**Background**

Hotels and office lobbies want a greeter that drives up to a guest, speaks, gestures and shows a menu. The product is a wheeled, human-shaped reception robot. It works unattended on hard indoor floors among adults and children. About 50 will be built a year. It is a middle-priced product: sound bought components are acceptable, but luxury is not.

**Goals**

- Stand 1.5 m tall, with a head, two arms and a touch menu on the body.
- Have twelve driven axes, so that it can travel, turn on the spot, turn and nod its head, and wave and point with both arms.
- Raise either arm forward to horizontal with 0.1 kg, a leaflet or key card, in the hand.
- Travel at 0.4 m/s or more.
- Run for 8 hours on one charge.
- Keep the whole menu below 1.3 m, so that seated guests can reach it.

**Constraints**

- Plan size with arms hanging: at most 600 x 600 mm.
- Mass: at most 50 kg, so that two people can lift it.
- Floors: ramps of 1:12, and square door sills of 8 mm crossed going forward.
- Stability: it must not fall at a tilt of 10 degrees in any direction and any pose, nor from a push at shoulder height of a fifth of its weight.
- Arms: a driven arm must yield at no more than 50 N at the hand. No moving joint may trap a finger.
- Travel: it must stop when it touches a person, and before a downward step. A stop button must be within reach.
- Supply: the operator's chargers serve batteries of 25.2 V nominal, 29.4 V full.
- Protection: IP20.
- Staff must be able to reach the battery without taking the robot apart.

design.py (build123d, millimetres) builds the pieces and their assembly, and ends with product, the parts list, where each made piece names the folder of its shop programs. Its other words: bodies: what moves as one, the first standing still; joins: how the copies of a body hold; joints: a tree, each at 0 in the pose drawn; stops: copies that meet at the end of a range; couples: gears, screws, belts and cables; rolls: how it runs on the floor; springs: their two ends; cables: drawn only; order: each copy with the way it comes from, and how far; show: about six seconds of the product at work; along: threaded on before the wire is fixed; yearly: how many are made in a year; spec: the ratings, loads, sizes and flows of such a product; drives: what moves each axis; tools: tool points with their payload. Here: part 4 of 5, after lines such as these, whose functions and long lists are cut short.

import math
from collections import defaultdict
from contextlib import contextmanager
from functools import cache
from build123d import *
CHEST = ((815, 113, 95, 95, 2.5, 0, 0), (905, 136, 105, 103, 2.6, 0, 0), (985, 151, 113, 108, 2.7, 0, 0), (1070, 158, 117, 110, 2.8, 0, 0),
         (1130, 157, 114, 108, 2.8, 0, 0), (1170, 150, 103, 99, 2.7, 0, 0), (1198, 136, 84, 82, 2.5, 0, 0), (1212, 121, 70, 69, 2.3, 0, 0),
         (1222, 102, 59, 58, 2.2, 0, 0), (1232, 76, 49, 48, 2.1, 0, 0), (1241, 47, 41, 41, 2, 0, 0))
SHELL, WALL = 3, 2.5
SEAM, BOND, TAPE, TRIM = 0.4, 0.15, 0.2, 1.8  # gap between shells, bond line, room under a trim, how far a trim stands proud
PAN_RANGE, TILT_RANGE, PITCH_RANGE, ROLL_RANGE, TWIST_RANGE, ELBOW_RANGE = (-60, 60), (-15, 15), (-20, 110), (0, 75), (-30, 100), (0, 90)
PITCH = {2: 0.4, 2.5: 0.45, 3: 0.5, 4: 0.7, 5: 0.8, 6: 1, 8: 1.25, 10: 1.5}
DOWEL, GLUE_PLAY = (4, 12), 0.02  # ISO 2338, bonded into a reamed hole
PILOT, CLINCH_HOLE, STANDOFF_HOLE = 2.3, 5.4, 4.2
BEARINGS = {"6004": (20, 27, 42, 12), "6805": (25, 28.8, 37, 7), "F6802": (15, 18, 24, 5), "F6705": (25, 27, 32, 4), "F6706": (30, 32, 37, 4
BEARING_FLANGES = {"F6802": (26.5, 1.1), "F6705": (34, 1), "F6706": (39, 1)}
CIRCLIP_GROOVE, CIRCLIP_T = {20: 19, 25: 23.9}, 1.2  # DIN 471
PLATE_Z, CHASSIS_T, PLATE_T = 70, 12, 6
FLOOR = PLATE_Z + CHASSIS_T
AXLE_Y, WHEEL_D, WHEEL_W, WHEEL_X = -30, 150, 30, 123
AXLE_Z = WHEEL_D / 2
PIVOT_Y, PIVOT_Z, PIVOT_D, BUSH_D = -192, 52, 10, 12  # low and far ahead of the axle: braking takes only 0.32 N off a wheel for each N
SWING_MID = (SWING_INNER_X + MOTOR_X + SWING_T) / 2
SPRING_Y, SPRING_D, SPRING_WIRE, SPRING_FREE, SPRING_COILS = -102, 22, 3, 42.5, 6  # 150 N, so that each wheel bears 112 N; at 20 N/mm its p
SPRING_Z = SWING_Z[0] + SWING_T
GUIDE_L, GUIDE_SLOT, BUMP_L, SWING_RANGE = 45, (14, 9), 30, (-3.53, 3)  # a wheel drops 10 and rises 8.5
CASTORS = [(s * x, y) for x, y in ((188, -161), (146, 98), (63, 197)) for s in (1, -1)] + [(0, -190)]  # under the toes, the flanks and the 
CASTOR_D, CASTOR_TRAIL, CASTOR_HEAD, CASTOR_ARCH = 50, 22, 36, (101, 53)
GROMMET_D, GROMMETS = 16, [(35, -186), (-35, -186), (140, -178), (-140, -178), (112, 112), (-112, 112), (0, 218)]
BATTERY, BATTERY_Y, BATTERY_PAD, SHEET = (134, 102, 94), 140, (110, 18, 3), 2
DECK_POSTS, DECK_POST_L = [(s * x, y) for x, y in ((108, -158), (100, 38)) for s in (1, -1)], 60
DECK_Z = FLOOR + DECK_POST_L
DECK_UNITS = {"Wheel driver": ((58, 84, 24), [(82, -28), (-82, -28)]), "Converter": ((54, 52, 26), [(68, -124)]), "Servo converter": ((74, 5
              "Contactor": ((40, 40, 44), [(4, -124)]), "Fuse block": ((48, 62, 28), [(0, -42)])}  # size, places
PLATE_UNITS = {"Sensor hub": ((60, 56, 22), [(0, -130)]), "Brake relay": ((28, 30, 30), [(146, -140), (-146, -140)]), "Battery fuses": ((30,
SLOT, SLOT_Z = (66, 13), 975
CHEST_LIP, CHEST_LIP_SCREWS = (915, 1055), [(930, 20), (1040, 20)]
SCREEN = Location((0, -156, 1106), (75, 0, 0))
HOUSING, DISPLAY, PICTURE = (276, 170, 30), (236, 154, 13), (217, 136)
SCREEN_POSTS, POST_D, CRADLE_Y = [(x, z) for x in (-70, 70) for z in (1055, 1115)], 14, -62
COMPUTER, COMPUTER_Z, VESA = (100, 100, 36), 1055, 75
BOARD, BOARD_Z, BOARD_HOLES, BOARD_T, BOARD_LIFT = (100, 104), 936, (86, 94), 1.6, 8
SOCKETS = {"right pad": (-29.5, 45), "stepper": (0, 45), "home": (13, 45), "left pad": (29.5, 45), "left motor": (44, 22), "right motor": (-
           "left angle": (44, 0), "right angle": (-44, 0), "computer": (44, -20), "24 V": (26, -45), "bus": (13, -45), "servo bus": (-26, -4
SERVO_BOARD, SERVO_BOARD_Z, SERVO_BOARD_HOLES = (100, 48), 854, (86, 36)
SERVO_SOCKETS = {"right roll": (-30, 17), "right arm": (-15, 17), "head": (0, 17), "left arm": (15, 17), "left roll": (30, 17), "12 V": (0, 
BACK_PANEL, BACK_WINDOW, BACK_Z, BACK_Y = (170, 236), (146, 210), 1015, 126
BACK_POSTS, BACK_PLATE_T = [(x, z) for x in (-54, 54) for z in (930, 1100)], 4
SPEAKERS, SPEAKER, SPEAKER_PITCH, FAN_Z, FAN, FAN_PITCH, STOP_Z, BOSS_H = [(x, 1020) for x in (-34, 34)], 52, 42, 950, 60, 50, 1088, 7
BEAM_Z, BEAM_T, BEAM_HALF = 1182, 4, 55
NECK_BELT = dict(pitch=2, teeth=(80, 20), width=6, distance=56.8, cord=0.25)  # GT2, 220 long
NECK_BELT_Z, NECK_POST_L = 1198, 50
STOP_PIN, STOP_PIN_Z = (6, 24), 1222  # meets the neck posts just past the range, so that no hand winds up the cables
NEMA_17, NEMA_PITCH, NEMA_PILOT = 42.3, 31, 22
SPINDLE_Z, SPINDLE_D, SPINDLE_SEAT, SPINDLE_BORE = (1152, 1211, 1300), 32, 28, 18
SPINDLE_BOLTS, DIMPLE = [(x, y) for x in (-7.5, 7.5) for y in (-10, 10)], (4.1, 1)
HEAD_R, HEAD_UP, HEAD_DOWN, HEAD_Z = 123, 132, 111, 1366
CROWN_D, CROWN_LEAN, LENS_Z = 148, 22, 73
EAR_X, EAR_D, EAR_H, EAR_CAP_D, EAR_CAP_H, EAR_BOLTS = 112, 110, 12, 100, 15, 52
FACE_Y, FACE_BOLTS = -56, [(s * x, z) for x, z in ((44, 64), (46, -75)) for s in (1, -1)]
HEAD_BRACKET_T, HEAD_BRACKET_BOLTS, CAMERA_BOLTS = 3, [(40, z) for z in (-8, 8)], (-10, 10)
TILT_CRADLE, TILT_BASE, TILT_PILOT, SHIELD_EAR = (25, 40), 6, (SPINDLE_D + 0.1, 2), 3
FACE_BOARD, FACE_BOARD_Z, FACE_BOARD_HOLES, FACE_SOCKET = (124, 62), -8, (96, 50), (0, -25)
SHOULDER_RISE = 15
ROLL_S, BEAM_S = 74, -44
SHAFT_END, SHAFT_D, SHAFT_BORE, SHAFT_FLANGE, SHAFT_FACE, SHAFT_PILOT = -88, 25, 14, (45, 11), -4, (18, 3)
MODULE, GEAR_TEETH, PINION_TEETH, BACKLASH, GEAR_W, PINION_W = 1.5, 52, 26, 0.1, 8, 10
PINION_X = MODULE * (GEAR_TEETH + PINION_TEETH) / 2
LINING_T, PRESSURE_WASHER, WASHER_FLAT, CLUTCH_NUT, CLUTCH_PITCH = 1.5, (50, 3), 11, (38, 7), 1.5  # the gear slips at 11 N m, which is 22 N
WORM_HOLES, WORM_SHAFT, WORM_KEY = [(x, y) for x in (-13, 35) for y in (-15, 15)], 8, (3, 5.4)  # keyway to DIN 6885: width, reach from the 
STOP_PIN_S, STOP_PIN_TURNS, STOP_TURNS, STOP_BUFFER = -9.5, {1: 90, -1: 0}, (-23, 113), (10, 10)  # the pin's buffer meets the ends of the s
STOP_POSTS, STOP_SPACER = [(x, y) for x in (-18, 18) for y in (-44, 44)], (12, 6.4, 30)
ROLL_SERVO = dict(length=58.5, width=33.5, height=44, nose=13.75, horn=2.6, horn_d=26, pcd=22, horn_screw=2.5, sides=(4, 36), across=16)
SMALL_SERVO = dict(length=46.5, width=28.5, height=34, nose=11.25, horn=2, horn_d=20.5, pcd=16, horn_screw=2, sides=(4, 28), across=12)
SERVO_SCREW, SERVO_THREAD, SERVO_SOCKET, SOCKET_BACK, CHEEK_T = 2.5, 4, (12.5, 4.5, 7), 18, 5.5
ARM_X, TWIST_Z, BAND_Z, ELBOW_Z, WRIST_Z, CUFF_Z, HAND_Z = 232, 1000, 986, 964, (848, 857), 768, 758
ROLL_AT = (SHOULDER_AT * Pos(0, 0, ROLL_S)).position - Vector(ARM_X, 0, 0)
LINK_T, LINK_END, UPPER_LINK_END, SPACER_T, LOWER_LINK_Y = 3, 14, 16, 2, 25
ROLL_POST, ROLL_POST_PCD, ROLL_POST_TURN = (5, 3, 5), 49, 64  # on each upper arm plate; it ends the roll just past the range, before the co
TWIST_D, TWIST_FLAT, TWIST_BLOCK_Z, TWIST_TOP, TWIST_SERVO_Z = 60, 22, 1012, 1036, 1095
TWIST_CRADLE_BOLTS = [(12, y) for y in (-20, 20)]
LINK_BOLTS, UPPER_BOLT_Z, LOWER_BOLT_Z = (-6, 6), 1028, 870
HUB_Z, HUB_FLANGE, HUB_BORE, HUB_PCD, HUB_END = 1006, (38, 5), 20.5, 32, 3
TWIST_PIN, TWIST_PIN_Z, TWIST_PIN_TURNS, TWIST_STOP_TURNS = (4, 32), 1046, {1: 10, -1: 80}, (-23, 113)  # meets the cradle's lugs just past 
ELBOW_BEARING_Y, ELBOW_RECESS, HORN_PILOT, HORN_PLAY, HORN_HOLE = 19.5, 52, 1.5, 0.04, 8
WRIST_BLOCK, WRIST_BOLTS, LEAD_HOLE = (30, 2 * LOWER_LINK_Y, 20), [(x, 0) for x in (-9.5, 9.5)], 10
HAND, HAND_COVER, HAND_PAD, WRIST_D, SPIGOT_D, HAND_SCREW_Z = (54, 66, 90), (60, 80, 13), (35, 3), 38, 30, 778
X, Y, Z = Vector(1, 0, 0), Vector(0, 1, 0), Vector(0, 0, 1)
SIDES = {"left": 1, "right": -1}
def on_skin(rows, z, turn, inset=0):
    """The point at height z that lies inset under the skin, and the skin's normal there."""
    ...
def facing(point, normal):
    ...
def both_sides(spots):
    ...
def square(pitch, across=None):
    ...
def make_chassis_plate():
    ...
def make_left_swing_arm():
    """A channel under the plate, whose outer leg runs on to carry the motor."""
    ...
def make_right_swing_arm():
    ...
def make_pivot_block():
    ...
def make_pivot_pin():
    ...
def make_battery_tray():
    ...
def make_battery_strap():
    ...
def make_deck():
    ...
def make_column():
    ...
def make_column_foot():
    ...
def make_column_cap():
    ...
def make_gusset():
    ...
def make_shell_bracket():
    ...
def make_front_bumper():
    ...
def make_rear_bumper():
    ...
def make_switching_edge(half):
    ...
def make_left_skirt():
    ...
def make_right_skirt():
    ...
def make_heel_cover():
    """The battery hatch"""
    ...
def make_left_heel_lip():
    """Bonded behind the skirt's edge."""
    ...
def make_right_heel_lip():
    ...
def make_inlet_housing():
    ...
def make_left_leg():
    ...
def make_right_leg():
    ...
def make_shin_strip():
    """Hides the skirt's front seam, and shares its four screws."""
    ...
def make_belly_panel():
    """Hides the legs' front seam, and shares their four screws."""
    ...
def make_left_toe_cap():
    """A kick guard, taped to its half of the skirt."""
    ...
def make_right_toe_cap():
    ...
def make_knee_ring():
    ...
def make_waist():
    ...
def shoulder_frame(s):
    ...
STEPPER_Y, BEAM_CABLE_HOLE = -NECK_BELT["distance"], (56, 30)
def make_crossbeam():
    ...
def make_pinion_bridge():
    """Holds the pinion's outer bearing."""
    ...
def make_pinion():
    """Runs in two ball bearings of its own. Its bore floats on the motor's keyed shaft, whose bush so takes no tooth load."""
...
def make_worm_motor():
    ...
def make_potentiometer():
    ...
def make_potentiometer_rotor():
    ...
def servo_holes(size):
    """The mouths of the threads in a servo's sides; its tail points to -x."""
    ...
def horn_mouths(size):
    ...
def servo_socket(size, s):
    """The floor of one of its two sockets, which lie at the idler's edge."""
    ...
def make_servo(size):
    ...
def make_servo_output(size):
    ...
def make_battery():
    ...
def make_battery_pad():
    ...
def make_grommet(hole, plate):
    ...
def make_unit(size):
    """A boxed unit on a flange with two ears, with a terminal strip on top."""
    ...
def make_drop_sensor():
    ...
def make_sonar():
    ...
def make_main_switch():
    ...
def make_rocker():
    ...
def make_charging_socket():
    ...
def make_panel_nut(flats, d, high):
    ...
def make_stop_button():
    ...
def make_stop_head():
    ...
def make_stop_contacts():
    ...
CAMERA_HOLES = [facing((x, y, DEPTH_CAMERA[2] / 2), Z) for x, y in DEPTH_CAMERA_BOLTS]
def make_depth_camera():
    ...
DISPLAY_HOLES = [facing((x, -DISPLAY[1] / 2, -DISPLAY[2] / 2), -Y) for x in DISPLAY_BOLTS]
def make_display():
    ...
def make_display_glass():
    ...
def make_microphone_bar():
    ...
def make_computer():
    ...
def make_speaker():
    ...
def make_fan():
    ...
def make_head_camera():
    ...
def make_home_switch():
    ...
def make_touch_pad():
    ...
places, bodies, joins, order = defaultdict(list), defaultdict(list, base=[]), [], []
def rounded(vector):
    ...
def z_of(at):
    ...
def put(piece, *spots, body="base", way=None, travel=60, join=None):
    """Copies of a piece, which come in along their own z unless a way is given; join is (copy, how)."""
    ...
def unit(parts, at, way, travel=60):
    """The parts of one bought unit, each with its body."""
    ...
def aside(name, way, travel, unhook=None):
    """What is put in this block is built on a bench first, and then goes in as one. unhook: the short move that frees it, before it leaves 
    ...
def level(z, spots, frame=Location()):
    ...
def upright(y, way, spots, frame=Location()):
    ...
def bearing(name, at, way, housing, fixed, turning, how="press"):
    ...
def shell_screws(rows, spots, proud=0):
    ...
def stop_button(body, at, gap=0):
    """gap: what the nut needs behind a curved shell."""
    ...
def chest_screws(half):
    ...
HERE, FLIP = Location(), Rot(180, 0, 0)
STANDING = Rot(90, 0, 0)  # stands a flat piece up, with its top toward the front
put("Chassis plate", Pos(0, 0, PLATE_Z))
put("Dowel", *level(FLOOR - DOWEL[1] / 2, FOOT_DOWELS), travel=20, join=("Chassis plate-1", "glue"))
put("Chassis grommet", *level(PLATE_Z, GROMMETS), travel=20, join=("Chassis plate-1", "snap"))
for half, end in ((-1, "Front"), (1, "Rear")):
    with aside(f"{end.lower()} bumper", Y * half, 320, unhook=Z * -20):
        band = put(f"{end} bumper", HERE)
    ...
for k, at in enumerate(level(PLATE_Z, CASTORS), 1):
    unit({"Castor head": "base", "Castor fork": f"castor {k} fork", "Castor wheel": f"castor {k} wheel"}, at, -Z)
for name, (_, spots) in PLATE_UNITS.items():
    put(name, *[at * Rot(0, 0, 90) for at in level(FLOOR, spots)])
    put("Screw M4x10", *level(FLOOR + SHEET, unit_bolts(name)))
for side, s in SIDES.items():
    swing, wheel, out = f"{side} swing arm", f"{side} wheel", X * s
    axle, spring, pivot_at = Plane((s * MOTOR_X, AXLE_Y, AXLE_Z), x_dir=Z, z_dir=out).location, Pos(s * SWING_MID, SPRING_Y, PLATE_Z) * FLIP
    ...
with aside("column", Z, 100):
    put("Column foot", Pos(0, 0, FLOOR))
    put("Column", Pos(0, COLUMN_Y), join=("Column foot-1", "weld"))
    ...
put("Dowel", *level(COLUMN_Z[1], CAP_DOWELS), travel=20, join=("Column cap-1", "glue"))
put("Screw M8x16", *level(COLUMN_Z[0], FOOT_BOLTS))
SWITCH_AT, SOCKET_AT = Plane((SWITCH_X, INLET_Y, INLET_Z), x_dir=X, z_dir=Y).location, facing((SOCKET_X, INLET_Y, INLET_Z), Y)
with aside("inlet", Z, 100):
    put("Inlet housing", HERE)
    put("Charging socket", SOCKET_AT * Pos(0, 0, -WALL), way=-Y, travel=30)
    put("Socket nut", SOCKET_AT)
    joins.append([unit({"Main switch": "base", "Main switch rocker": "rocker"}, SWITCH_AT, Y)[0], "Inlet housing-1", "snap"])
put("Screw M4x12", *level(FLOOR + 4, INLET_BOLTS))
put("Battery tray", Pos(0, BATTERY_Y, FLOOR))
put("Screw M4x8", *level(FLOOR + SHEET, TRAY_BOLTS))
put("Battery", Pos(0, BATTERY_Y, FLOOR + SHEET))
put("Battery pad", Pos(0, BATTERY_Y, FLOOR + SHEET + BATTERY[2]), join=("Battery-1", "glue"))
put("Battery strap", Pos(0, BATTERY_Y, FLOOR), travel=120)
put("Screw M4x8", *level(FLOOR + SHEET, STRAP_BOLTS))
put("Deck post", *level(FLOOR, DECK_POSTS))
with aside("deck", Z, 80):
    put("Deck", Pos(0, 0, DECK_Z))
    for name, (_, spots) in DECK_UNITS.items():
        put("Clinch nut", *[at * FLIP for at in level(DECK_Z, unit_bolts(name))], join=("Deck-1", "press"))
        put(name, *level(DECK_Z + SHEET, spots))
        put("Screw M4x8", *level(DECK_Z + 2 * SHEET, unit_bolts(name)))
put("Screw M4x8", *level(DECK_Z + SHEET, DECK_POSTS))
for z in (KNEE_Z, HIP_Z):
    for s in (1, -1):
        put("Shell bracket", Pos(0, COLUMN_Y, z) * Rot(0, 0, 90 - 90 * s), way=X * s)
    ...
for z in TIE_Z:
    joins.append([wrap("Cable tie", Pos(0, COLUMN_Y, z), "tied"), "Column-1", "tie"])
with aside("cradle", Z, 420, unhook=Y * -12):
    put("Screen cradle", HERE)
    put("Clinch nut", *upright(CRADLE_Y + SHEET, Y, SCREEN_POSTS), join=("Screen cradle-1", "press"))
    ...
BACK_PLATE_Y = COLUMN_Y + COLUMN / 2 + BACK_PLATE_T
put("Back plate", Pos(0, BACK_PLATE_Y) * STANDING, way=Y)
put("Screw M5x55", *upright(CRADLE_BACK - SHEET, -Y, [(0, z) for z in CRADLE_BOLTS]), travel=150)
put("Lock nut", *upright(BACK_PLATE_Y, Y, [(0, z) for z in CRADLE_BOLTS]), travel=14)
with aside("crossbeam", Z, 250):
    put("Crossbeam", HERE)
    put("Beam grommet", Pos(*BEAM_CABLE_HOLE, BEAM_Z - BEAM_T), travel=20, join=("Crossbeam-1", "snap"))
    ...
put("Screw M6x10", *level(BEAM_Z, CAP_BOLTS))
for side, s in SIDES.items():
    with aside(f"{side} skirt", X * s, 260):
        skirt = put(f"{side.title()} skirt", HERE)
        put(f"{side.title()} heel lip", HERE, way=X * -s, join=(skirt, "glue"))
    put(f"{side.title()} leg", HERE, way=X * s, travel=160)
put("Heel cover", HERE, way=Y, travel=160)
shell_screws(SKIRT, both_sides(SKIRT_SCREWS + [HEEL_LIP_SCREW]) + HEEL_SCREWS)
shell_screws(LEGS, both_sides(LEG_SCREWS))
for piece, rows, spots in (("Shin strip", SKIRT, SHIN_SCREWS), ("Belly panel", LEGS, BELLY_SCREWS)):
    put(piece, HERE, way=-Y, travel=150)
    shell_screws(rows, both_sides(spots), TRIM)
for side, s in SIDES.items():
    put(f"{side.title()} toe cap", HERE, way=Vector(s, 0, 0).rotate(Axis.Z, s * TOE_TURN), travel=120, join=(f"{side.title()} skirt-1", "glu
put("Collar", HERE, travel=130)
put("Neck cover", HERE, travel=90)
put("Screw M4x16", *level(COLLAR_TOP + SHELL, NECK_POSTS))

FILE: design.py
# Arms
for side, s in SIDES.items():
    frame, arm, out = shoulder_frame(s), Rot(0, 0, 90 - 90 * s) * Pos(ARM_X, 0), z_of(shoulder_frame(s))
    shoulder, upper, elbow, fore = [f"{side} {link}" for link in ("shoulder", "upper arm", "elbow", "forearm")]
    put("Shoulder cap", frame, body=shoulder, travel=100)
    put("Screw M3x12", *[frame * at for at in CAP_SCREWS], body=shoulder, travel=35)
    for piece, turn in (("Upper front plate", 0), ("Upper back plate", 180)):
        face = arm * Rot(0, 0, turn) * Pos(0, -UPPER_LINK_Y) * STANDING
        pivot = face * Pos(ROLL_AT.X * (-1 if turn else 1), ROLL_AT.Z) * Rot(0, 0, SHOULDER_RISE * (-1 if turn else 1))
        put("Horn spacer", pivot * Pos(0, 0, -SPACER_T), body=upper)
        with aside(f"{side} {piece.lower()}", z_of(face), 60):
            post = face * Pos(ROLL_POST_AT.X * (-1 if turn else 1), ROLL_POST_AT.Z)
            put(piece, face, body=upper)
            put("Roll stop post", post * FLIP, body=upper, travel=20)
            put("Sunk screw M3x8", post * Pos(0, 0, LINK_T), body=upper, travel=20)
        put("Sunk screw M2.5x10", *level(LINK_T, ROLL_BOLTS, pivot), body=upper)
    with aside(f"{side} twist", -Z, 130):
        seat_block = put("Twist block", arm * Pos(0, 0, TWIST_BLOCK_Z), body=upper)
        rings = [bearing("6805", arm * Pos(0, 0, z), way, seat_block, upper, elbow) for z, way in ((TWIST_TOP - TWIST_SEAT, Z), (TWIST_BLOCK_Z, -Z))]
        hub = put("Twist hub", arm, body=elbow, way=-Z, travel=80)
        joins += [[ring, hub, "press"] for ring in rings]
        put("Circlip 25", arm * Pos(0, 0, TWIST_TOP), body=elbow, join=(hub, "snap"))
        put("Twist stop pin", arm * TWIST_PIN_SEATS[s] * Pos(0, 0, -(HUB_D + TWIST_PIN[1]) / 2), body=elbow, join=(hub, "glue"))
        put("Twist cradle", arm, body=upper)
        put("Screw M3x10", *level(TWIST_TOP + 4, TWIST_CRADLE_BOLTS, arm), body=upper)
        unit({"Small servo": upper, "Small servo output": elbow}, arm * TWIST_SERVO_AT, Z)
        put("Screw M2x6", *[at * FLIP for at in level(HUB_TOP - HUB_END, SMALL_BOLTS, arm)], body=elbow, travel=80)
        put("Screw M2.5x8", *[arm * at for at in TWIST_SCREWS], body=upper)
    put("Sunk screw M3x8", *[arm * at for x in LINK_BOLTS for at in pivot_seats(x, UPPER_BOLT_Z, UPPER_LINK_Y + LINK_T)], body=upper)
    put("Upper arm cover", arm, body=upper, way=-Z, travel=190)
    put("Screw M3x6", *[arm * at for at in UPPER_PIVOTS], body=upper)
    ball_housing = put("Elbow housing", arm, body=elbow, way=-Z)
    put("Screw M3x8", *[at * FLIP for at in level(HUB_SCREW_Z, HUB_BOLTS, arm)], body=elbow, travel=100)
    unit({"Small servo": elbow, "Small servo output": fore}, arm * ELBOW_SERVO_AT, -Z, 70)
    put("Screw M2.5x8", *[arm * at for at in ELBOW_SCREWS], body=elbow)
    for face, at in (("horn", arm * ELBOW_SERVO_AT), ("idler", arm * ELBOW_SERVO_AT * FLIP)):
        with aside(f"{side} elbow {face} bearing", z_of(at), 30):  # the journal centres the bearing on the servo while its bond sets
            hub = put("Elbow journal", at, body=fore)
            joins.append([bearing("F6705", at * Pos(0, 0, ELBOW_BEARING_Y), -z_of(at), ball_housing, elbow, fore, "glue"), hub, "press"])
    for turn in (0, 180):
        face = arm * Rot(0, 0, turn) * Pos(0, -LOWER_LINK_Y) * STANDING
        put("Forearm plate", face, body=fore)
        put("Sunk screw M2x12", *level(LINK_T, SMALL_BOLTS, face * Pos(0, ELBOW_Z)), body=fore)
    put("Wrist block", arm * Pos(0, 0, LOWER_BOLT_Z), body=fore, way=-Z)
    put("Sunk screw M3x8", *[arm * at for x in LINK_BOLTS for at in pivot_seats(x, LOWER_BOLT_Z, LOWER_LINK_Y + LINK_T)], body=fore)
    put("Forearm cover", arm, body=fore, way=-Z, travel=140)
    put("Screw M3x6", *[arm * at for at in LOWER_PIVOTS], body=fore)
    put("Wrist ring", arm, body=fore, way=-Z)
    put("Cuff", arm, body=fore, way=-Z)
    put("Screw M4x25", *[at * FLIP for at in level(WRIST_Z[0] - SHELL, WRIST_BOLTS, arm)], body=fore, travel=120)
    with aside(f"{side} hand", -Z, 40):
        fist = Pos(s * ARM_X, 0)
        hand = put("Hand", fist, body=fore)
        put("Touch pad", fist * PAD_AT * Pos(0, 0, BOND), body=fore, join=(hand, "glue"))
        put("Hand cover", *[fist * Plane((k * (HAND[0] / 2 + BOND), 0, HAND_MID), x_dir=Y, z_dir=X * k).location for k in (1, -1)], body=fore, join=(hand, "glue"))
    put("Tapping screw 2.9x13", arm * HAND_SCREW, body=fore, travel=25)

# Head
HEAD = Pos(0, 0, HEAD_Z)
with aside("tilt cradle", Z, 60):
    put("Tilt cradle", HEAD, body="neck")
    put("Neck shield", HEAD, body="neck", way=-Z)
    put("Sunk screw M3x8", *[HEAD * at for at in SHIELD_SCREWS], body="neck", travel=15)
put("Screw M3x12", *level(SPINDLE_Z[2] + TILT_BASE, SPINDLE_BOLTS), body="neck")
unit({"Small servo": "neck", "Small servo output": "head"}, HEAD * TILT_SERVO_AT, Z)
put("Screw M2.5x8", *[HEAD * at for at in TILT_SCREWS], body="neck")
for s in (1, -1):
    put("Head bracket", HEAD * Rot(0, 90 - 90 * s, 0), body="head", way=X * s)
    put("Screw M2x6", *[HEAD * facing((s * (SMALL_HORN + HEAD_BRACKET_T), y, z), X * s) for y, z in SMALL_BOLTS], body="head")
with aside("face plate", -Y, 60):
    put("Face plate", HEAD * Pos(0, FACE_Y) * STANDING, body="head")
    put("Board standoff", *upright(FACE_Y, -Y, FACE_POSTS, HEAD), body="head", way=Y, join=("Face plate-1", "press"))
    put("Head camera", HEAD * Pos(0, FACE_Y - SHEET, LENS_Z) * STANDING, body="head")
    put("Screw M3x6", *upright(FACE_Y, Y, [(x, LENS_Z) for x in CAMERA_BOLTS], HEAD), body="head")
put("Screw M3x6", *upright(FACE_Y - SHEET, -Y, FACE_PLATE_BOLTS, HEAD), body="head")
put("Face board", HEAD * Pos(0, FACE_Y - BOARD_LIFT, FACE_BOARD_Z) * STANDING, body="head")
put("Screw M3x6", *upright(FACE_Y - BOARD_LIFT - BOARD_T, -Y, FACE_POSTS, HEAD), body="head")
with aside("face", -Y, 140):
    put("Head front", HEAD, body="head")
    put("Visor", HEAD, body="head", way=Y, travel=130, join=("Head front-1", "glue"))
    put("Crown", HEAD, body="head", way=z_of(CROWN_AT), join=("Head front-1", "glue"))
put("Tapping screw 2.9x9.5", *upright(FACE_Y, Y, FACE_BOLTS, HEAD), body="head", travel=20)
put("Head back", HEAD, body="head", way=Y, travel=140)
for s in (1, -1):
    ear = HEAD * Rot(0, 90 * s, 0) * Pos(0, 0, EAR_X)
    pod = put("Ear pod", ear, body="head")
    put("Tapping screw 2.9x13", *level(SHELL, square(EAR_BOLTS), ear), body="head")
    put("Ear cap", ear * Pos(0, 0, EAR_H), body="head", join=(pod, "snap"))

# The chest goes on last, up under the collar, and comes off first
with aside("chest front", -Y, 200, unhook=Vector(0, -21, -26)):
    put("Chest front", HERE)
    put("Screen housing", HERE, way=-Y, travel=100, join=("Chest front-1", "glue"))
    chest_screws(-1)
    for side, s in SIDES.items():
        put(f"{side.title()} chest lip", HERE, way=X * -s, join=("Chest front-1", "glue"))
    put("Microphone bar", Pos(0, on_skin(CHEST, SLOT_Z, -90)[0].Y + 1, SLOT_Z) * STANDING, join=("Chest front-1", "glue"))
    stop_button("front stop button", FRONT_STOP_AT, BOND)
put("Screw M4x12", *upright(CRADLE_Y - 6, -Y, SCREEN_POSTS), travel=120)
unit({"Display": "base", "Display glass": "base"}, SCREEN, z_of(SCREEN))
put("Screw M3x10", *[SCREEN * at * Pos(0, 0, (HOUSING[1] - DISPLAY[1]) / 2 - 3.2) for at in DISPLAY_HOLES], travel=20)
with aside("chest back", Y, 200, unhook=Vector(0, 21, -26)):
    put("Back panel", HERE)
    for piece, spots, pitch, grip, screw in (("Speaker", SPEAKERS, SPEAKER_PITCH, 1.5, "Tapping screw 2.9x9.5"), ("Fan", [(0, FAN_Z)], FAN_PITCH, 15, "Tapping screw 2.9x22")):
        for x, z in spots:
            at = Pos(x, BACK_Y - SHELL - BOSS_H, z) * STANDING
            put(piece, at)
            put(screw, *level(grip, square(pitch), at))
    STOP_AT = Plane((0, BACK_Y, STOP_Z), x_dir=X, z_dir=Y).location
    stop_button("rear stop button", STOP_AT)
    put("Chest back", HERE, way=-Y, travel=100, join=("Back panel-1", "glue"))
    chest_screws(1)
put("Screw M4x10", *upright(BACK_PLATE_Y + 6, Y, BACK_POSTS), travel=80)
shell_screws(CHEST, both_sides(CHEST_LIP_SCREWS))


if __name__ == "__main__":
    assembly = Compound(children=[
        *[at * make_chassis_plate() for at in places["Chassis plate"]],  # Chassis plate
        *[at * make_left_swing_arm() for at in places["Left swing arm"]],  # Left swing arm
        *[at * make_right_swing_arm() for at in places["Right swing arm"]],  # Right swing arm
        *[at * make_pivot_block() for at in places["Pivot block"]],  # Pivot block
        *[at * make_pivot_pin() for at in places["Pivot pin"]],  # Pivot pin
        *[at * make_wheel_spring() for at in places["Wheel spring"]],  # Wheel spring
        *[at * make_battery_tray() for at in places["Battery tray"]],  # Battery tray
        *[at * make_battery_strap() for at in places["Battery strap"]],  # Battery strap
        *[at * make_deck() for at in places["Deck"]],  # Deck
        *[at * make_column() for at in places["Column"]],  # Column
        *[at * make_column_foot() for at in places["Column foot"]],  # Column foot
        *[at * make_column_cap() for at in places["Column cap"]],  # Column cap
        *[at * make_gusset() for at in places["Gusset"]],  # Gusset
        *[at * make_shell_bracket() for at in places["Shell bracket"]],  # Shell bracket
        *[at * make_front_bumper() for at in places["Front bumper"]],  # Front bumper
        *[at * make_rear_bumper() for at in places["Rear bumper"]],  # Rear bumper
        *[at * make_left_skirt() for at in places["Left skirt"]],  # Left skirt
        *[at * make_right_skirt() for at in places["Right skirt"]],  # Right skirt
        *[at * make_heel_cover() for at in places["Heel cover"]],  # Heel cover
        *[at * make_left_heel_lip() for at in places["Left heel lip"]],  # Left heel lip
        *[at * make_right_heel_lip() for at in places["Right heel lip"]],  # Right heel lip
        *[at * make_inlet_housing() for at in places["Inlet housing"]],  # Inlet housing
        *[at * make_left_leg() for at in places["Left leg"]],  # Left leg
        *[at * make_right_leg() for at in places["Right leg"]],  # Right leg
        *[at * make_shin_strip() for at in places["Shin strip"]],  # Shin strip
        *[at * make_belly_panel() for at in places["Belly panel"]],  # Belly panel
        *[at * make_left_toe_cap() for at in places["Left toe cap"]],  # Left toe cap
        *[at * make_right_toe_cap() for at in places["Right toe cap"]],  # Right toe cap
        *[at * make_knee_ring() for at in places["Knee ring"]],  # Knee ring
        *[at * make_waist() for at in places["Waist"]],  # Waist
        *[at * make_crossbeam() for at in places["Crossbeam"]],  # Crossbeam
        *[at * make_neck_housing() for at in places["Neck housing"]],  # Neck housing
        *[at * make_neck_spindle() for at in places["Neck spindle"]],  # Neck spindle
        *[at * make_shoulder_housing() for at in places["Shoulder housing"]],  # Shoulder housing
        *[at * make_shoulder_shaft() for at in places["Shoulder shaft"]],  # Shoulder shaft
        *[at * make_pinion() for at in places["Pinion"]],  # Pinion
        *[at * make_pinion_bridge() for at in places["Pinion bridge"]],  # Pinion bridge
        *[at * make_shoulder_gear() for at in places["Shoulder gear"]],  # Shoulder gear
        *[at * make_pressure_washer() for at in places["Pressure washer"]],  # Pressure washer
        *[at * make_stop_plate() for at in places["Stop plate"]],  # Stop plate
        *[at * make_shoulder_fork() for at in places["Shoulder fork"]],  # Shoulder fork
        *[at * make_bearing_plate() for at in places["Bearing plate"]],  # Bearing plate
        *[at * make_shoulder_ring() for at in places["Shoulder ring"]],  # Shoulder ring
        *[at * make_screen_cradle() for at in places["Screen cradle"]],  # Screen cradle
        *[at * make_back_plate() for at in places["Back plate"]],  # Back plate
        *[at * make_motion_board() for at in places["Motion board"]],  # Motion board
        *[at * make_servo_board() for at in places["Servo board"]],  # Servo board
        *[at * make_chest_front() for at in places["Chest front"]],  # Chest front
        *[at * make_chest_back() for at in places["Chest back"]],  # Chest back
        *[at * make_left_chest_lip() for at in places["Left chest lip"]],  # Left chest lip
        *[at * make_right_chest_lip() for at in places["Right chest lip"]],  # Right chest lip
        *[at * make_screen_housing() for at in places["Screen housing"]],  # Screen housing
        *[at * make_back_panel() for at in places["Back panel"]],  # Back panel
        *[at * make_collar() for at in places["Collar"]],  # Collar
        *[at * make_neck_cover() for at in places["Neck cover"]],  # Neck cover
        *[at * make_tilt_cradle() for at in places["Tilt cradle"]],  # Tilt cradle
        *[at * make_neck_shield() for at in places["Neck shield"]],  # Neck shield
        *[at * make_head_bracket() for at in places["Head bracket"]],  # Head bracket
        *[at * make_face_plate() for at in places["Face plate"]],  # Face plate
        *[at * make_face_board() for at in places["Face board"]],  # Face board
        *[at * make_head_front() for at in places["Head front"]],  # Head front
        *[at * make_head_back() for at in places["Head back"]],  # Head back
        *[at * make_visor() for at in places["Visor"]],  # Visor
        *[at * make_crown() for at in places["Crown"]],  # Crown
        *[at * make_ear_pod() for at in places["Ear pod"]],  # Ear pod
        *[at * make_ear_cap() for at in places["Ear cap"]],  # Ear cap
        *[at * make_shoulder_cap() for at in places["Shoulder cap"]],  # Shoulder cap
        *[at * make_roll_journal() for at in places["Roll journal"]],  # Roll journal
        *[at * make_horn_spacer() for at in places["Horn spacer"]],  # Horn spacer
        *[at * make_upper_front_plate() for at in places["Upper front plate"]],  # Upper front plate
        *[at * make_upper_back_plate() for at in places["Upper back plate"]],  # Upper back plate
        *[at * make_twist_block() for at in places["Twist block"]],  # Twist block
        *[at * make_twist_hub() for at in places["Twist hub"]],  # Twist hub
        *[at * make_twist_cradle() for at in places["Twist cradle"]],  # Twist cradle
        *[at * make_upper_arm_cover() for at in places["Upper arm cover"]],  # Upper arm cover
        *[at * make_elbow_housing() for at in places["Elbow housing"]],  # Elbow housing
        *[at * make_elbow_journal() for at in places["Elbow journal"]],  # Elbow journal
        *[at * make_forearm_plate() for at in places["Forearm plate"]],  # Forearm plate
        *[at * make_wrist_block() for at in places["Wrist block"]],  # Wrist block
        *[at * make_forearm_cover() for at in places["Forearm cover"]],  # Forearm cover
        *[at * make_wrist_ring() for at in places["Wrist ring"]],  # Wrist ring
        *[at * make_cuff() for at in places["Cuff"]],  # Cuff
        *[at * make_hand() for at in places["Hand"]],  # Hand
        *[at * make_hand_cover() for at in places["Hand cover"]],  # Hand cover
        *[at * make_castor_head() for at in places["Castor head"]],  # Castor head
        *[at * make_castor_fork() for at in places["Castor fork"]],  # Castor fork
        *[at * make_castor_wheel() for at in places["Castor wheel"]],  # Castor wheel
        *[at * make_wheel_motor() for at in places["Wheel motor"]],  # Wheel motor
        *[at * make_wheel_motor_shaft() for at in places["Wheel motor shaft"]],  # Wheel motor shaft
        *[at * make_drive_wheel() for at in places["Drive wheel"]],  # Drive wheel
        *[at * make_spring_guide() for at in places["Spring guide"]],  # Spring guide
        *[at * make_bush() for at in places["Bush"]],  # Bush
        *[at * make_dowel(*DOWEL) for at in places["Dowel"]],  # Dowel
        *[at * make_dowel(*STOP_PIN) for at in places["Stop pin"]],  # Stop pin
        *[at * make_dowel(*TWIST_PIN) for at in places["Twist stop pin"]],  # Twist stop pin
        *[at * make_sleeve(STOP_BUFFER[0], STOP_PIN[0] - 0.05, STOP_BUFFER[1]) for at in places["Stop buffer"]],  # Stop buffer
        *[at * make_sleeve(*STOP_SPACER) for at in places["Stop spacer"]],  # Stop spacer
        *[at * make_sleeve(*ROLL_POST) for at in places["Roll stop post"]],  # Roll stop post
        *[at * make_cable_tie() for at in places["Cable tie"]],  # Cable tie
        *[at * make_stepper() for at in places["Stepper"]],  # Stepper
        *[at * make_worm_motor() for at in places["Worm motor"]],  # Worm motor
        *[at * make_potentiometer() for at in places["Potentiometer"]],  # Potentiometer
        *[at * make_potentiometer_rotor() for at in places["Potentiometer rotor"]],  # Potentiometer rotor
        *[at * make_sleeve(SHAFT_FLANGE[0], SHAFT_D + 0.2, LINING_T) for at in places["Friction lining"]],  # Friction lining
        *[at * make_disc_spring() for at in places["Disc spring"]],  # Disc spring
        *[at * make_clutch_nut() for at in places["Clutch nut"]],  # Clutch nut
        *[at * make_magnet() for at in places["Magnet"]],  # Magnet
        *[at * make_battery() for at in places["Battery"]],  # Battery
        *[at * make_battery_pad() for at in places["Battery pad"]],  # Battery pad
        *[at * make_grommet(GROMMET_D, BEAM_T) for at in places["Beam grommet"]],  # Beam grommet
        *[at * make_grommet(GROMMET_D, FORK_CHEEK) for at in places["Fork grommet"]],  # Fork grommet
        *[at * make_grommet(GROMMET_D, CHASSIS_T) for at in places["Chassis grommet"]],  # Chassis grommet
        *[at * make_drop_sensor() for at in places["Drop sensor"]],  # Drop sensor
        *[at * make_sonar() for at in places["Sonar"]],  # Sonar
        *[at * make_switching_edge(-1) for at in places["Front switching edge"]],  # Front switching edge
        *[at * make_switching_edge(1) for at in places["Rear switching edge"]],  # Rear switching edge
        *[at * make_main_switch() for at in places["Main switch"]],  # Main switch
        *[at * make_charging_socket() for at in places["Charging socket"]],  # Charging socket
        *[at * make_stop_button() for at in places["Stop button"]],  # Stop button
        *[at * make_depth_camera() for at in places["Depth camera"]],  # Depth camera
        *[at * make_display() for at in places["Display"]],  # Display
        *[at * make_display_glass() for at in places["Display glass"]],  # Display glass
        *[at * make_microphone_bar() for at in places["Microphone bar"]],  # Microphone bar
        *[at * make_computer() for at in places["Computer"]],  # Computer
        *[at * make_speaker() for at in places["Speaker"]],  # Speaker
        *[at * make_fan() for at in places["Fan"]],  # Fan
        *[at * make_head_camera() for at in places["Head camera"]],  # Head camera
        *[at * make_home_switch() for at in places["Home switch"]],  # Home switch
        *[at * make_touch_pad() for at in places["Touch pad"]],  # Touch pad
        *[at * make_lock_nut() for at in places["Lock nut"]],  # Lock nut
        *[at * make_clinch_nut() for at in places["Clinch nut"]],  # Clinch nut
        *[at * make_rocker() for at in places["Main switch rocker"]],  # Main switch rocker
        *[at * make_panel_nut(18, 16, 2) for at in places["Socket nut"]],  # Socket nut
        *[at * make_stop_head() for at in places["Stop button head"]],  # Stop button head
        *[at * make_panel_nut(27, 22, 6) for at in places["Stop button nut"]],  # Stop button nut
        *[at * make_stop_contacts() for at in places["Stop button contacts"]],  # Stop button contacts
        *[at * make_unit(PLATE_UNITS["Sensor hub"][0]) for at in places["Sensor hub"]],  # Sensor hub
        *[at * make_unit(PLATE_UNITS["Brake relay"][0]) for at in places["Brake relay"]],  # Brake relay
        *[at * make_unit(PLATE_UNITS["Battery fuses"][0]) for at in places["Battery fuses"]],  # Battery fuses
        *[at * make_unit(DECK_UNITS["Wheel driver"][0]) for at in places["Wheel driver"]],  # Wheel driver
        *[at * make_unit(DECK_UNITS["Converter"][0]) for at in places["Converter"]],  # Converter
        *[at * make_unit(DECK_UNITS["Servo converter"][0]) for at in places["Servo converter"]],  # Servo converter
        *[at * make_unit(DECK_UNITS["Contactor"][0]) for at in places["Contactor"]],  # Contactor
        *[at * make_unit(DECK_UNITS["Fuse block"][0]) for at in places["Fuse block"]],  # Fuse block
        *[at * make_stepper_shaft() for at in places["Stepper shaft"]],  # Stepper shaft
        *[at * make_worm_shaft() for at in places["Worm motor shaft"]],  # Worm motor shaft
        *[at * make_servo(ROLL_SERVO) for at in places["Roll servo"]],  # Roll servo
        *[at * make_servo_output(ROLL_SERVO) for at in places["Roll servo output"]],  # Roll servo output
        *[at * make_servo(SMALL_SERVO) for at in places["Small servo"]],  # Small servo
        *[at * make_servo_output(SMALL_SERVO) for at in places["Small servo output"]],  # Small servo output
        *[at * make_belt(NECK_BELT) for at in places["Neck belt"]],  # Neck belt
        *[at * make_pulley("Neck pulley") for at in places["Neck pulley"]],  # Neck pulley
        *[at * make_pulley("Stepper pulley") for at in places["Stepper pulley"]],  # Stepper pulley
        *[at * make_outer_ring("6004") for at in places["Bearing 6004 outer ring"]],  # Bearing 6004 outer ring
        *[at * make_inner_ring("6004") for at in places["Bearing 6004 inner ring"]],  # Bearing 6004 inner ring
        *[at * make_outer_ring("6805") for at in places["Bearing 6805 outer ring"]],  # Bearing 6805 outer ring
        *[at * make_inner_ring("6805") for at in places["Bearing 6805 inner ring"]],  # Bearing 6805 inner ring
        *[at * make_outer_ring("F6802") for at in places["Bearing F6802 outer ring"]],  # Bearing F6802 outer ring
        *[at * make_inner_ring("F6802") for at in places["Bearing F6802 inner ring"]],  # Bearing F6802 inner ring
        *[at * make_outer_ring("F6705") for at in places["Bearing F6705 outer ring"]],  # Bearing F6705 outer ring
        *[at * make_inner_ring("F6705") for at in places["Bearing F6705 inner ring"]],  # Bearing F6705 inner ring
        *[at * make_outer_ring("F6706") for at in places["Bearing F6706 outer ring"]],  # Bearing F6706 outer ring
        *[at * make_inner_ring("F6706") for at in places["Bearing F6706 inner ring"]],  # Bearing F6706 inner ring
        *[at * make_circlip(20) for at in places["Circlip 20"]],  # Circlip 20
        *[at * make_circlip(25) for at in places["Circlip 25"]],  # Circlip 25
        *[at * make_e_clip() for at in places["E-clip"]],  # E-clip
        *[at * make_sleeve(12, 7.95, BUMP_L) for at in places["Bump sleeve"]],  # Bump sleeve
        *[at * make_sleeve(15, 5.3, 1) for at in places["Wheel washer"]],  # Wheel washer
        *[at * make_sleeve(STANDOFF_HOLE, 3, BOARD_LIFT) for at in places["Board standoff"]],  # Board standoff
        *[at * make_post(DECK_POST_L, 6) for at in places["Deck post"]],  # Deck post
        *[at * make_post(NECK_POST_L, 10) for at in places["Neck post"]],  # Neck post
        *[at * make_sunk_screw(3, 12, 6) for at in places["Shell screw"]],  # Shell screw
        *[at * make_cap_screw(2, 6) for at in places["Screw M2x6"]],  # Screw M2x6
        *[at * make_cap_screw(2.5, 8) for at in places["Screw M2.5x8"]],  # Screw M2.5x8
        *[at * make_cap_screw(3, 6) for at in places["Screw M3x6"]],  # Screw M3x6
        *[at * make_cap_screw(3, 8) for at in places["Screw M3x8"]],  # Screw M3x8
        *[at * make_cap_screw(3, 10) for at in places["Screw M3x10"]],  # Screw M3x10
        *[at * make_cap_screw(3, 12) for at in places["Screw M3x12"]],  # Screw M3x12
        *[at * make_cap_screw(3, 16) for at in places["Screw M3x16"]],  # Screw M3x16
        *[at * make_cap_screw(4, 8) for at in places["Screw M4x8"]],  # Screw M4x8

        *[at * make_cap_screw(4, 10) for at in places["Screw M4x10"]],  # Screw M4x10
        *[at * make_cap_screw(4, 12) for at in places["Screw M4x12"]],  # Screw M4x12
        *[at * make_cap_screw(4, 16) for at in places["Screw M4x16"]],  # Screw M4x16
        *[at * make_cap_screw(4, 25) for at in places["Screw M4x25"]],  # Screw M4x25
        *[at * make_cap_screw(5, 12) for at in places["Screw M5x12"]],  # Screw M5x12
        *[at * make_cap_screw(5, 25) for at in places["Screw M5x25"]],  # Screw M5x25
        *[at * make_cap_screw(5, 55) for at in places["Screw M5x55"]],  # Screw M5x55
        *[at * make_cap_screw(6, 10) for at in places["Screw M6x10"]],  # Screw M6x10
        *[at * make_cap_screw(6, 45) for at in places["Screw M6x45"]],  # Screw M6x45
        *[at * make_cap_screw(8, 16) for at in places["Screw M8x16"]],  # Screw M8x16
        *[at * make_sunk_screw(2, 12) for at in places["Sunk screw M2x12"]],  # Sunk screw M2x12
        *[at * make_sunk_screw(2.5, 8) for at in places["Sunk screw M2.5x8"]],  # Sunk screw M2.5x8
        *[at * make_sunk_screw(2.5, 10) for at in places["Sunk screw M2.5x10"]],  # Sunk screw M2.5x10
        *[at * make_sunk_screw(3, 8) for at in places["Sunk screw M3x8"]],  # Sunk screw M3x8
        *[at * make_sunk_screw(4, 10) for at in places["Sunk screw M4x10"]],  # Sunk screw M4x10
        *[at * make_tapping_screw(2.9, 9.5) for at in places["Tapping screw 2.9x9.5"]],  # Tapping screw 2.9x9.5
        *[at * make_tapping_screw(2.9, 13) for at in places["Tapping screw 2.9x13"]],  # Tapping screw 2.9x13
        *[at * make_tapping_screw(2.9, 22) for at in places["Tapping screw 2.9x22"]],  # Tapping screw 2.9x22
        *[at * make_tapping_screw(3.5, 22) for at in places["Tapping screw 3.5x22"]],  # Tapping screw 3.5x22
        *[at * make_set_screw(3, 6) for at in places["Set screw M3x6"]],  # Set screw M3x6
        *[at * make_set_screw(4, 6) for at in places["Set screw M4x6"]],  # Set screw M4x6
    ])


# ---------------------------------------------------------------- product

STEEL, SHEET_ALUMINIUM, ALUMINIUM = "mild steel S235", "aluminium 5052-H32", "aluminium 6061-T6"
WHITE, BLUE, BROWN = "#f2f2ee paint", "#16307e paint", "#4a4540 paint"
MADE = {
    (STEEL, "black paint"): ("Chassis plate", "Column", "Column foot", "Column cap", "Gusset", "Crossbeam", "Battery strap"),
    (STEEL, "zinc steel"): ("Left swing arm", "Right swing arm", "Battery tray", "Shell bracket", "Back plate", "Head bracket", "Pinion bridge"),
    (STEEL, "blackened steel"): ("Pressure washer",),
    ("steel C45", "blackened steel"): ("Pivot pin", "Shoulder shaft", "Pinion", "Shoulder gear"),
    ("spring steel", "steel"): ("Wheel spring",),
    (SHEET_ALUMINIUM, "aluminium"): ("Deck", "Screen cradle", "Face plate", "Stop plate", "Bearing plate", "Horn spacer", "Upper front plate", "Upper back plate", "Forearm plate"),
    (ALUMINIUM, "aluminium"): ("Pivot block", "Neck housing", "Neck spindle", "Shoulder housing", "Shoulder fork", "Twist block", "Twist hub", "Wrist block", "Tilt cradle", "Roll journal", "Elbow journal"),
    ("ABS", WHITE): ("Left skirt", "Right skirt", "Heel cover", "Left leg", "Right leg", "Chest front", "Chest back"),
    ("acrylic", "#08090c plastic"): ("Visor",),
    ("PA12", WHITE): ("Left toe cap", "Right toe cap", "Screen housing", "Back panel", "Neck cover", "Head front", "Head back", "Ear cap", "Shoulder cap", "Upper arm cover", "Forearm cover", "Cuff", "Hand"),
    ("PA12", BLUE): ("Knee ring", "Shoulder ring", "Collar", "Crown", "Ear pod", "Elbow housing", "Wrist ring", "Hand cover"),
    ("PA12", BROWN): ("Shin strip", "Belly panel", "Waist"),
    ("PA12", "dark grey paint"): ("Front bumper", "Rear bumper", "Inlet housing"),
    ("PA12", "white plastic"): ("Neck shield", "Twist cradle", "Left heel lip", "Right heel lip", "Left chest lip", "Right chest lip"),
    ("FR4", "green plastic"): ("Motion board", "Servo board", "Face board")}


def thread(male, d, at, length, pitch=None):
    """From a mouth or a shoulder down its -z."""
    return {"male": male, "d": d, "pitch": pitch or PITCH[d], "from": rounded(at.position), "to": rounded((at * Pos(0, 0, -length)).position)}


def tapped_holes(d, mouths, depth):
    return [thread(False, d, at, depth) for at in mouths]


def bought(name, material, finish, grams, threads=(), **more):
    return {"bought": name, "material": material, "finish": finish, "grams": grams, **({"threads": list(threads)} if threads else {}), **more}


def bought_pulley(name, title, grams):
    _, _, d, hub_d, _, (screw, length), tip = PULLEYS[name]
    mouth = set_screw_at(name) * Pos(0, 0, hub_d / 2 - tip - length)
    return bought(title, "aluminium", "aluminium", grams, tapped_holes(screw, [mouth], (hub_d - d) / 2))


CASTOR = "swivel castor 50 with an M10 x 15 stem with locking patch, 40 kg"
WHEEL_MOTOR = "brushless gear motor 24 V 60 W, 50:1, 60 rpm, 7 N m, with Hall encoder, 80 square, keyed shaft 10"
STEPPER = "stepper motor NEMA 17 with socket, 1.7 A, 0.42 N m, D shaft 5"
WORM_MOTOR = "worm gear motor 24 V 16 rpm, 3.2 N m, with Hall encoder, 58 x 40, keyed shaft 8 x 15"
LARGE = "RS-485 bus servo XM540-W270-R with idler horn, 12 V, 10.6 N m and 4.4 A at stall, 30 rpm, 58.5 x 33.5 x 44"
SMALL = "RS-485 bus servo XM430-W350-R with idler horn, 12 V, 4.1 N m and 2.3 A at stall, 46 rpm, 46.5 x 28.5 x 34"
POTENTIOMETER = "hollow shaft potentiometer 10k, bore 20 with a flat"
EDGE = "pressure-sensitive switching edge 10 x 8, self-adhesive, 24 V, switches at 15 N, with an 8k2 end resistor and a twin lead, {} long"
SWITCH, SOCKET = "snap-in rocker switch, hole 23, on-off, 20 A 32 V DC", "panel socket GX16, 3 pins, 7 A"
STOP, MONITOR = "emergency stop button, 22 mm hole, 40 mm mushroom head, 2 NC", "touch display 10.1 inch, 1280 x 800, 12 V 6 W"
STANDARDS = {"Screw": "ISO4762 {} with nylon patch", "Sunk screw": "ISO10642 {} with nylon patch", "Set screw": "ISO4026 {} with nylon patch", "Tapping screw": "TAPPING {}"}

pieces = {name: {"folder": name.lower().replace(" ", "_"), "material": material, "finish": finish} for (material, finish), names in MADE.items() for name in names}
pieces["Shoulder shaft"]["threads"] = [thread(True, SHAFT_D, Pos(0, 0, WASHER_S), WASHER_S - SHAFT_SHOULDER, CLUTCH_PITCH)]
pieces |= {f"{kind} {size}": {"bought": STANDARDS[kind].format(size)} for kind, _, size in (name.rpartition(" ") for name in places) if kind in STANDARDS}
pieces |= {f"Bearing {name} {ring} ring": {"bought": f"BEARING {name}"} for name in ("6004", "6805") for ring in ("outer", "inner")}
for name, weights in (("F6802", (5.5, 2.5)), ("F6705", (5, 2.5)), ("F6706", (6, 3))):
    d, _, outside, wide = BEARINGS[name]
    title = f"flanged ball bearing {name}-2RS, {d} x {outside} x {wide}, flange {BEARING_FLANGES[name][0]}"
    pieces |= {f"Bearing {name} {ring} ring": bought(title, "bearing steel", "steel", grams) for ring, grams in zip(("outer", "inner"), weights)}
pieces |= {f"Circlip {d}": bought(f"shaft circlip DIN 471 {d} x 1.2, groove {groove} x 1.3", "spring steel", "blackened steel", 1.5) for d, groove in CIRCLIP_GROOVE.items()}
pieces |= {f"{name} grommet": bought(f"rubber grommet for a hole of {GROMMET_D} in a plate of {t}, bore {GROMMET_D - 4}", "rubber", "black rubber", 2)
           for name, t in (("Chassis", CHASSIS_T), ("Beam", BEAM_T), ("Fork", round(FORK_CHEEK)))}
pieces |= {name: {"bought": standard} for name, standard in (("Lock nut", "ISO7040 M5"), ("Clinch nut", "CLINCH M4"), ("Board standoff", "STANDOFF M3x8"), ("E-clip", "DIN6799 8"), ("Magnet", "MAGNET 4x2"),
                                                            ("Dowel", "ISO2338 %dx%d" % DOWEL), ("Twist stop pin", "ISO2338 %dx%d" % TWIST_PIN))}
pieces |= {
    "Shell screw": bought("countersunk thread-forming screw for plastics 3 x 12", "steel", "blackened steel", 0.6, [thread(True, 3, Pos(0, 0, -1.5), 10.5, -1.3)]),
    "Deck post": bought("male-female hexagon standoff M4 x 60 + 6, 7 across flats, brass", "brass", "brass", 20, [thread(True, 4, HERE, 6), thread(False, 4, Pos(0, 0, DECK_POST_L), 12)]),
    "Neck post": bought("male-female hexagon standoff M4 x 50 + 10, 7 across flats, brass", "brass", "brass", 17, [thread(True, 4, HERE, 10), thread(False, 4, Pos(0, 0, NECK_POST_L), 12)]),
    "Spring guide": bought(f"shoulder screw 8 x {GUIDE_L}, M6, ISO 7379, 12.9", "alloy steel 12.9", "blackened steel", 25, [thread(True, 6, HERE, 11)]),
    "Bump sleeve": bought(f"polyurethane tube 12 x 8, 95 Shore A, cut to {BUMP_L}", "polyurethane", "black rubber", 2),
    "Wheel washer": bought("large or penny washer ISO7093 M5, 15 x 1, zinc steel", "steel", "zinc steel", 1.2),
    "Bush": bought("flanged plain bush 10 x 12 x 10, flange 18, plastic", "filled pa6 with solid lubricant", "dark grey plastic", 0.7),
    "Cable tie": bought("cable tie 4.8 x 200, nylon, 220 N", "pa66", "white plastic", 1.4, flexible=True),
    "Stop pin": bought("hardened dowel pin %d m6 x %d, steel, ISO 8734" % STOP_PIN, "hardened steel, 60 HRC", "steel", 5.3),
    "Stop buffer": bought("polyurethane tube 10 x 6, 95 Shore A, cut to 10", "polyurethane", "black rubber", 0.6),
    "Stop spacer": bought("aluminium round spacer M6 x 30, plain, outside 12", "aluminium", "aluminium", 6.6),
    "Roll stop post": bought("round spacer M3 x 5, threaded through, outside 5, zinc steel", "steel", "zinc steel", 0.5, [thread(False, 3, FLIP, ROLL_POST[2])]),
    "Friction lining": bought("dry friction lining for a torque limiter, 45 x 25.2 x 1.5, friction 0.33", "phenolic friction material", "brown plastic", 3),
    "Disc spring": bought("disc spring DIN 2093 C 50, 50 x 25.4 x 1.25, free height 2.85", "spring steel", "blackened steel", 14),
    "Clutch nut": bought("slotted round nut KM5, M25 x 1.5, 38 x 7, with locking patch", "steel", "steel", 28, [thread(False, SHAFT_D, FLIP, CLUTCH_NUT[1], CLUTCH_PITCH)]),
    "Castor head": bought(CASTOR, "zinc steel", "zinc steel", 37, [thread(True, 10, FLIP, 15)]),
    "Castor fork": bought(CASTOR, "zinc steel", "zinc steel", 57),
    "Castor wheel": bought(CASTOR, "rubber", "grey rubber", 32),
    "Wheel motor": bought(WHEEL_MOTOR, "die-cast aluminium", "dark grey paint", 1850, tapped_holes(5, level(0, MOTOR_BOLTS), 12)),
    "Wheel motor shaft": bought(WHEEL_MOTOR, "steel", "steel", 60, tapped_holes(5, [Pos(0, 0, HUB_SEAT + HUB_L - 0.3)], 14)),
    "Drive wheel": bought("drive wheel 150 x 30, polyurethane tread on an aluminium hub, bore 10 with keyway, 80 kg", "aluminium", "dark grey rubber", 620),
    "Stepper": bought(STEPPER, "laminated steel", "black paint", 276, tapped_holes(3, level(0, square(NEMA_PITCH)), 4.5)),
    "Stepper shaft": bought(STEPPER, "stainless steel 303", "steel", 4),
    "Worm motor": bought(WORM_MOTOR, "zinc alloy", "nickel", 410, tapped_holes(4, level(0, WORM_HOLES), 7.5)),
    "Worm motor shaft": bought(WORM_MOTOR, "steel", "steel", 9),
    "Roll servo": bought(LARGE, "aluminium", "black paint", 145, tapped_holes(SERVO_SCREW, servo_holes(ROLL_SERVO), SERVO_THREAD)),
    "Roll servo output": bought(LARGE, "steel", "aluminium", 28, tapped_holes(ROLL_SERVO["horn_screw"], horn_mouths(ROLL_SERVO), SERVO_THREAD)),
    "Small servo": bought(SMALL, "aluminium", "black paint", 70, tapped_holes(SERVO_SCREW, servo_holes(SMALL_SERVO), SERVO_THREAD)),
    "Small servo output": bought(SMALL, "steel", "aluminium", 16, tapped_holes(SMALL_SERVO["horn_screw"], horn_mouths(SMALL_SERVO), SERVO_THREAD)),
    "Potentiometer": bought(POTENTIOMETER, "pbt", "black plastic", 22),
    "Potentiometer rotor": bought(POTENTIOMETER, "pbt", "grey plastic", 3),
    "Neck pulley": bought_pulley("Neck pulley", "timing pulley GT2, 80 teeth, 6 mm belt, bore 28", 48),
    "Stepper pulley": bought_pulley("Stepper pulley", "timing pulley GT2, 20 teeth, bore 5, for a 6 mm belt", 6),
    "Neck belt": bought("timing belt GT2, 2 mm pitch, 6 wide, endless, 220 long, 110 teeth", "rubber", "black rubber", 2, flexible=True),
    "Battery": bought("lithium-ion battery 25.2 V 20 Ah, 504 Wh, with 40 A protection board and thermistor, and a fused charge port behind a diode", "abs", "blue plastic", 2900),
    "Battery pad": bought("self-adhesive foam pad 110 x 18 x 3", "foam", "black rubber", 1),
    "Wheel driver": bought("brushless motor driver 24 V 8 A, RS-485", "aluminium", "black paint", 160),
    "Converter": bought("DC-DC converter 24 V to 12 V 10 A, potted", "aluminium", "aluminium", 130),
    "Servo converter": bought("DC-DC converter 24 V to 12 V 25 A, potted", "aluminium", "aluminium", 260),
    "Contactor": bought("DC contactor 50 A, coil 24 V with diode", "pa6", "black plastic", 130),
    "Brake relay": bought("relay module, coil 24 V, 2 NC contacts 20 A, each with a braking resistor 2.2 ohm 10 W", "pa6", "black plastic", 45),
    "Battery fuses": bought("blade fuse block 32 V with cover, 2 ways, 40 A and 5 A", "pa6", "black plastic", 45),
    "Fuse block": bought("blade fuse block 32 V, 60 A, 4 ways with a return bar, 7.5 A to 15 A", "pa6", "black plastic", 80),
    "Sensor hub": bought("sensor hub 24 V, 16 channels, 2 monitored edge inputs with a relay, RS-485", "abs", "grey plastic", 65),
    "Drop sensor": bought("infrared drop sensor 5 V", "abs", "black plastic", 6),
    "Sonar": bought("ultrasonic sensor 40 kHz, 16 mm", "abs", "dark grey plastic", 8),
    "Front switching edge": bought(EDGE.format(915), "rubber", "dark grey rubber", 55),
    "Rear switching edge": bought(EDGE.format(760), "rubber", "dark grey rubber", 46),
    "Main switch": bought(SWITCH, "pa6", "black plastic", 6),
    "Main switch rocker": bought(SWITCH, "pc", "black plastic", 2.5),
    "Charging socket": bought(SOCKET, "zinc alloy, nickel plated", "nickel", 12, [thread(True, 16, FLIP, 11.5, 1)]),
    "Socket nut": bought(SOCKET, "brass, nickel plated", "nickel", 1.4, [thread(False, 16, FLIP, 2, 1)]),
    "Stop button": bought(STOP, "pa6", "black plastic", 14, [thread(True, 22, HERE, 13, 1.5)]),
    "Stop button head": bought(STOP, "pa6", "red plastic", 14),
    "Stop button nut": bought(STOP, "pa6", "grey plastic", 4, [thread(False, 22, FLIP, 6, 1.5)]),
    "Stop button contacts": bought(STOP, "pa6", "grey plastic", 28),
    "Depth camera": bought("depth camera, USB, 5 V 2.5 W", "abs", "black plastic", 140, tapped_holes(3, CAMERA_HOLES, 6)),
    "Display": bought(MONITOR, "steel", "black paint", 380, tapped_holes(3, DISPLAY_HOLES, 7)),
    "Display glass": bought(MONITOR, "glass", "#4f93b4 plastic", 170),
    "Microphone bar": bought("array of four microphones, USB, 5 V", "abs", "black plastic", 14),
    "Computer": bought("fanless computer 12 V 15 W with radio, amplifier and 3.3 V logic outputs, VESA 75", "aluminium", "dark grey paint", 520, tapped_holes(4, [at * FLIP for at in level(0, square(VESA))], 8)),
    "Speaker": bought("loudspeaker 52 square, 4 ohm, 5 W", "zinc steel", "black paint", 106),
    "Fan": bought("fan 60 x 15, 12 V 1.6 W, 28 m3/h", "pbt, glass-filled", "black plastic", 41),
    "Head camera": bought("camera module, USB, 5 V 1 W", "abs", "black plastic", 18, tapped_holes(3, [Pos(x, 0) * FLIP for x in CAMERA_BOLTS], 6)),
    "Home switch": bought("Hall home switch 5 V", "pbt", "black plastic", 2),
    "Touch pad": bought("capacitive touch sensor 35 x 35, 5 V", "pc", "#55585c plastic", 5)}

joints, drives, couples, stops, springs, tools = [], [], [], [], [], []


def hinge(name, on, moves, at, axis, span=None, **more):
    joints.append({"name": name, "type": "hinge", "on": on, "moves": moves, "at": rounded(at), "axis": rounded(axis), **({"range": list(span)} if span else {}), **more})


def drive(joint, fixed, moving, rated, peak, speed):
    """The motor's copy and its output's."""
    drives.append({"joint": joint, "by": [fixed, moving], "rated": rated, "peak": peak, "speed": speed})


def servo_drive(joint, number):
    drive(joint, f"Small servo-{number}", f"Small servo output-{number}", 1.2, 4.1, 60)


for k, (x, y) in enumerate(CASTORS, 1):
    hinge(f"castor {k} swivel", "base", f"castor {k} fork", (x, y, PLATE_Z), Z)
    hinge(f"castor {k} wheel", f"castor {k} fork", f"castor {k} wheel", (x, y + CASTOR_TRAIL, CASTOR_D / 2), X)
for k, (side, s) in enumerate(SIDES.items(), 1):
    frame, across, fore = shoulder_frame(s), Y * s, f"{side} forearm"
    hinge(f"{side} suspension", "base", f"{side} swing arm", (s * SWING_MID, PIVOT_Y, PIVOT_Z), X, SWING_RANGE)
    stops += [{"joint": f"{side} suspension", "at": at, "between": [f"{side.title()} swing arm-1", f"{piece}-{k}"]} for at, piece in zip(SWING_RANGE, ("Spring guide", "Bump sleeve"))]
    springs.append({"copy": f"Wheel spring-{k}", "from": ["base", [s * SWING_MID, SPRING_Y, PLATE_Z]], "to": [f"{side} swing arm", [s * SWING_MID, SPRING_Y, SPRING_Z]]})
    hinge(f"{side} wheel", f"{side} swing arm", f"{side} wheel", (s * WHEEL_X, AXLE_Y, AXLE_Z), X)
    drive(f"{side} wheel", f"Wheel motor-{k}", f"Wheel motor shaft-{k}", 7, 14, 360)
    hinge(f"{side} shoulder pitch", "base", f"{side} shoulder", frame.position, z_of(frame) * -s, PITCH_RANGE)
    hinge(f"{side} shoulder motor", "base", f"{side} shoulder motor", (frame * Pos(PINION_X, 0)).position, z_of(frame) * -s)
    couples.append({"follows": f"{side} shoulder motor", "drive": f"{side} shoulder pitch", "ratio": -GEAR_TEETH / PINION_TEETH, "between": [f"Pinion-{k}", f"Shoulder gear-{k}"]})
    drive(f"{side} shoulder pitch", f"Worm motor-{k}", f"Worm motor shaft-{k}", 6, 10, 45)
    hinge(f"{side} shoulder roll", f"{side} shoulder", f"{side} upper arm", (frame * Pos(0, 0, ROLL_S)).position, -across, ROLL_RANGE)
    drive(f"{side} shoulder roll", f"Roll servo-{k}", f"Roll servo output-{k}", 3.2, 10.6, 60)
    hinge(f"{side} arm twist", f"{side} upper arm", f"{side} elbow", (s * ARM_X, 0, TWIST_Z), Z * s, TWIST_RANGE)
    servo_drive(f"{side} arm twist", 2 * k - 1)
    hinge(f"{side} elbow", f"{side} elbow", fore, (s * ARM_X, 0, ELBOW_Z), across, ELBOW_RANGE, after={f"{side} arm twist": 90})  # untwisted, the hand would fold into the chest
    servo_drive(f"{side} elbow", 2 * k)
    tools.append({"on": f"Hand-{k}", "at": [s * ARM_X, 0, HAND_Z - HAND[2]], "payload_kg": 0.1})
hinge("head pan", "base", "neck", (0, 0, BEAM_Z), Z, PAN_RANGE)
hinge("pan motor", "base", "pan motor", (0, STEPPER_Y, BEAM_Z), Z)
couples.append({"follows": "pan motor", "drive": "head pan", "between": ["Stepper pulley-1", "Neck pulley-1"], "belt": "Neck belt-1"})
drive("head pan", "Stepper-1", "Stepper shaft-1", 0.8, 1.4, 60)
hinge("head tilt", "neck", "head", (0, 0, HEAD_Z), X, TILT_RANGE)
servo_drive("head tilt", 5)
hinge("main switch", "base", "rocker", SWITCH_AT.position, -X, (0, 20), holds_by=["Main switch-1", "Main switch rocker-1"])
for k, (name, at) in enumerate((("front stop button", FRONT_STOP_AT), ("rear stop button", STOP_AT)), 1):
    joints.append({"name": name, "type": "slide", "on": "base", "moves": name, "at": rounded(at.position), "axis": rounded(-z_of(at)), "range": [0, 5], "holds_by": [f"Stop button-{k}", f"Stop button head-{k}"]})

cables = []


def cable(d, colour, *way):
    """A cable through corners, which are rounded to 3.5 diameters. A body's name sets the body of the corners after it."""
    body, corners = "base", []
    for item in way:
        if isinstance(item, str):
            body = item
        else:
            corners.append((body, item.position if isinstance(item, Location) else Vector(item)))
    runs = [(b - a).normalized() for (_, a), (_, b) in zip(corners, corners[1:])]
    through = [(*corners[0], runs[0])]
    for (body, corner), before, after in zip(corners[1:], runs, runs[1:]):
        reach = 3.5 * d * math.tan(math.radians(before.get_angle(after)) / 2)
        through += [(body, corner - before * reach, before), (body, corner + after * reach, after)] if reach > 0.5 else [(body, corner, after)]
    through.append((*corners[-1], runs[-1]))
    cables.append({"d": d, "finish": f"{colour} plastic", "through": [[body, rounded(point), rounded(run)] for body, point, run in through]})


def terminal(name, number, x, y, rise):
    """A terminal on top of a boxed unit, and the corner above it."""
    (_, _, high), spots = (DECK_UNITS | PLATE_UNITS)[name]
    at = Vector(*spots[number - 1], (DECK_Z + SHEET if name in DECK_UNITS else FLOOR) + high) + (x, y, 0)
    return [at, at + Z * rise]


def hub_port(x, y, rise):
    return terminal("Sensor hub", 1, x, y, rise)[::-1]


def board_socket(name, rise):
    (x, z), middle = (SOCKETS[name], BOARD_Z) if name in SOCKETS else (SERVO_SOCKETS[name], SERVO_BOARD_Z)
    at = Vector(x, CRADLE_BACK - BOARD_LIFT - BOARD_T, middle + z)
    return [at - Y * rise, at]


def servo_plug(size, at, s, rise):
    return [at * servo_socket(size, s) * Pos(0, s * rise), at * servo_socket(size, s)]


def up_the_column(x):
    return [(x, CRADLE_BACK - 3, z) for z in (290, 786)]
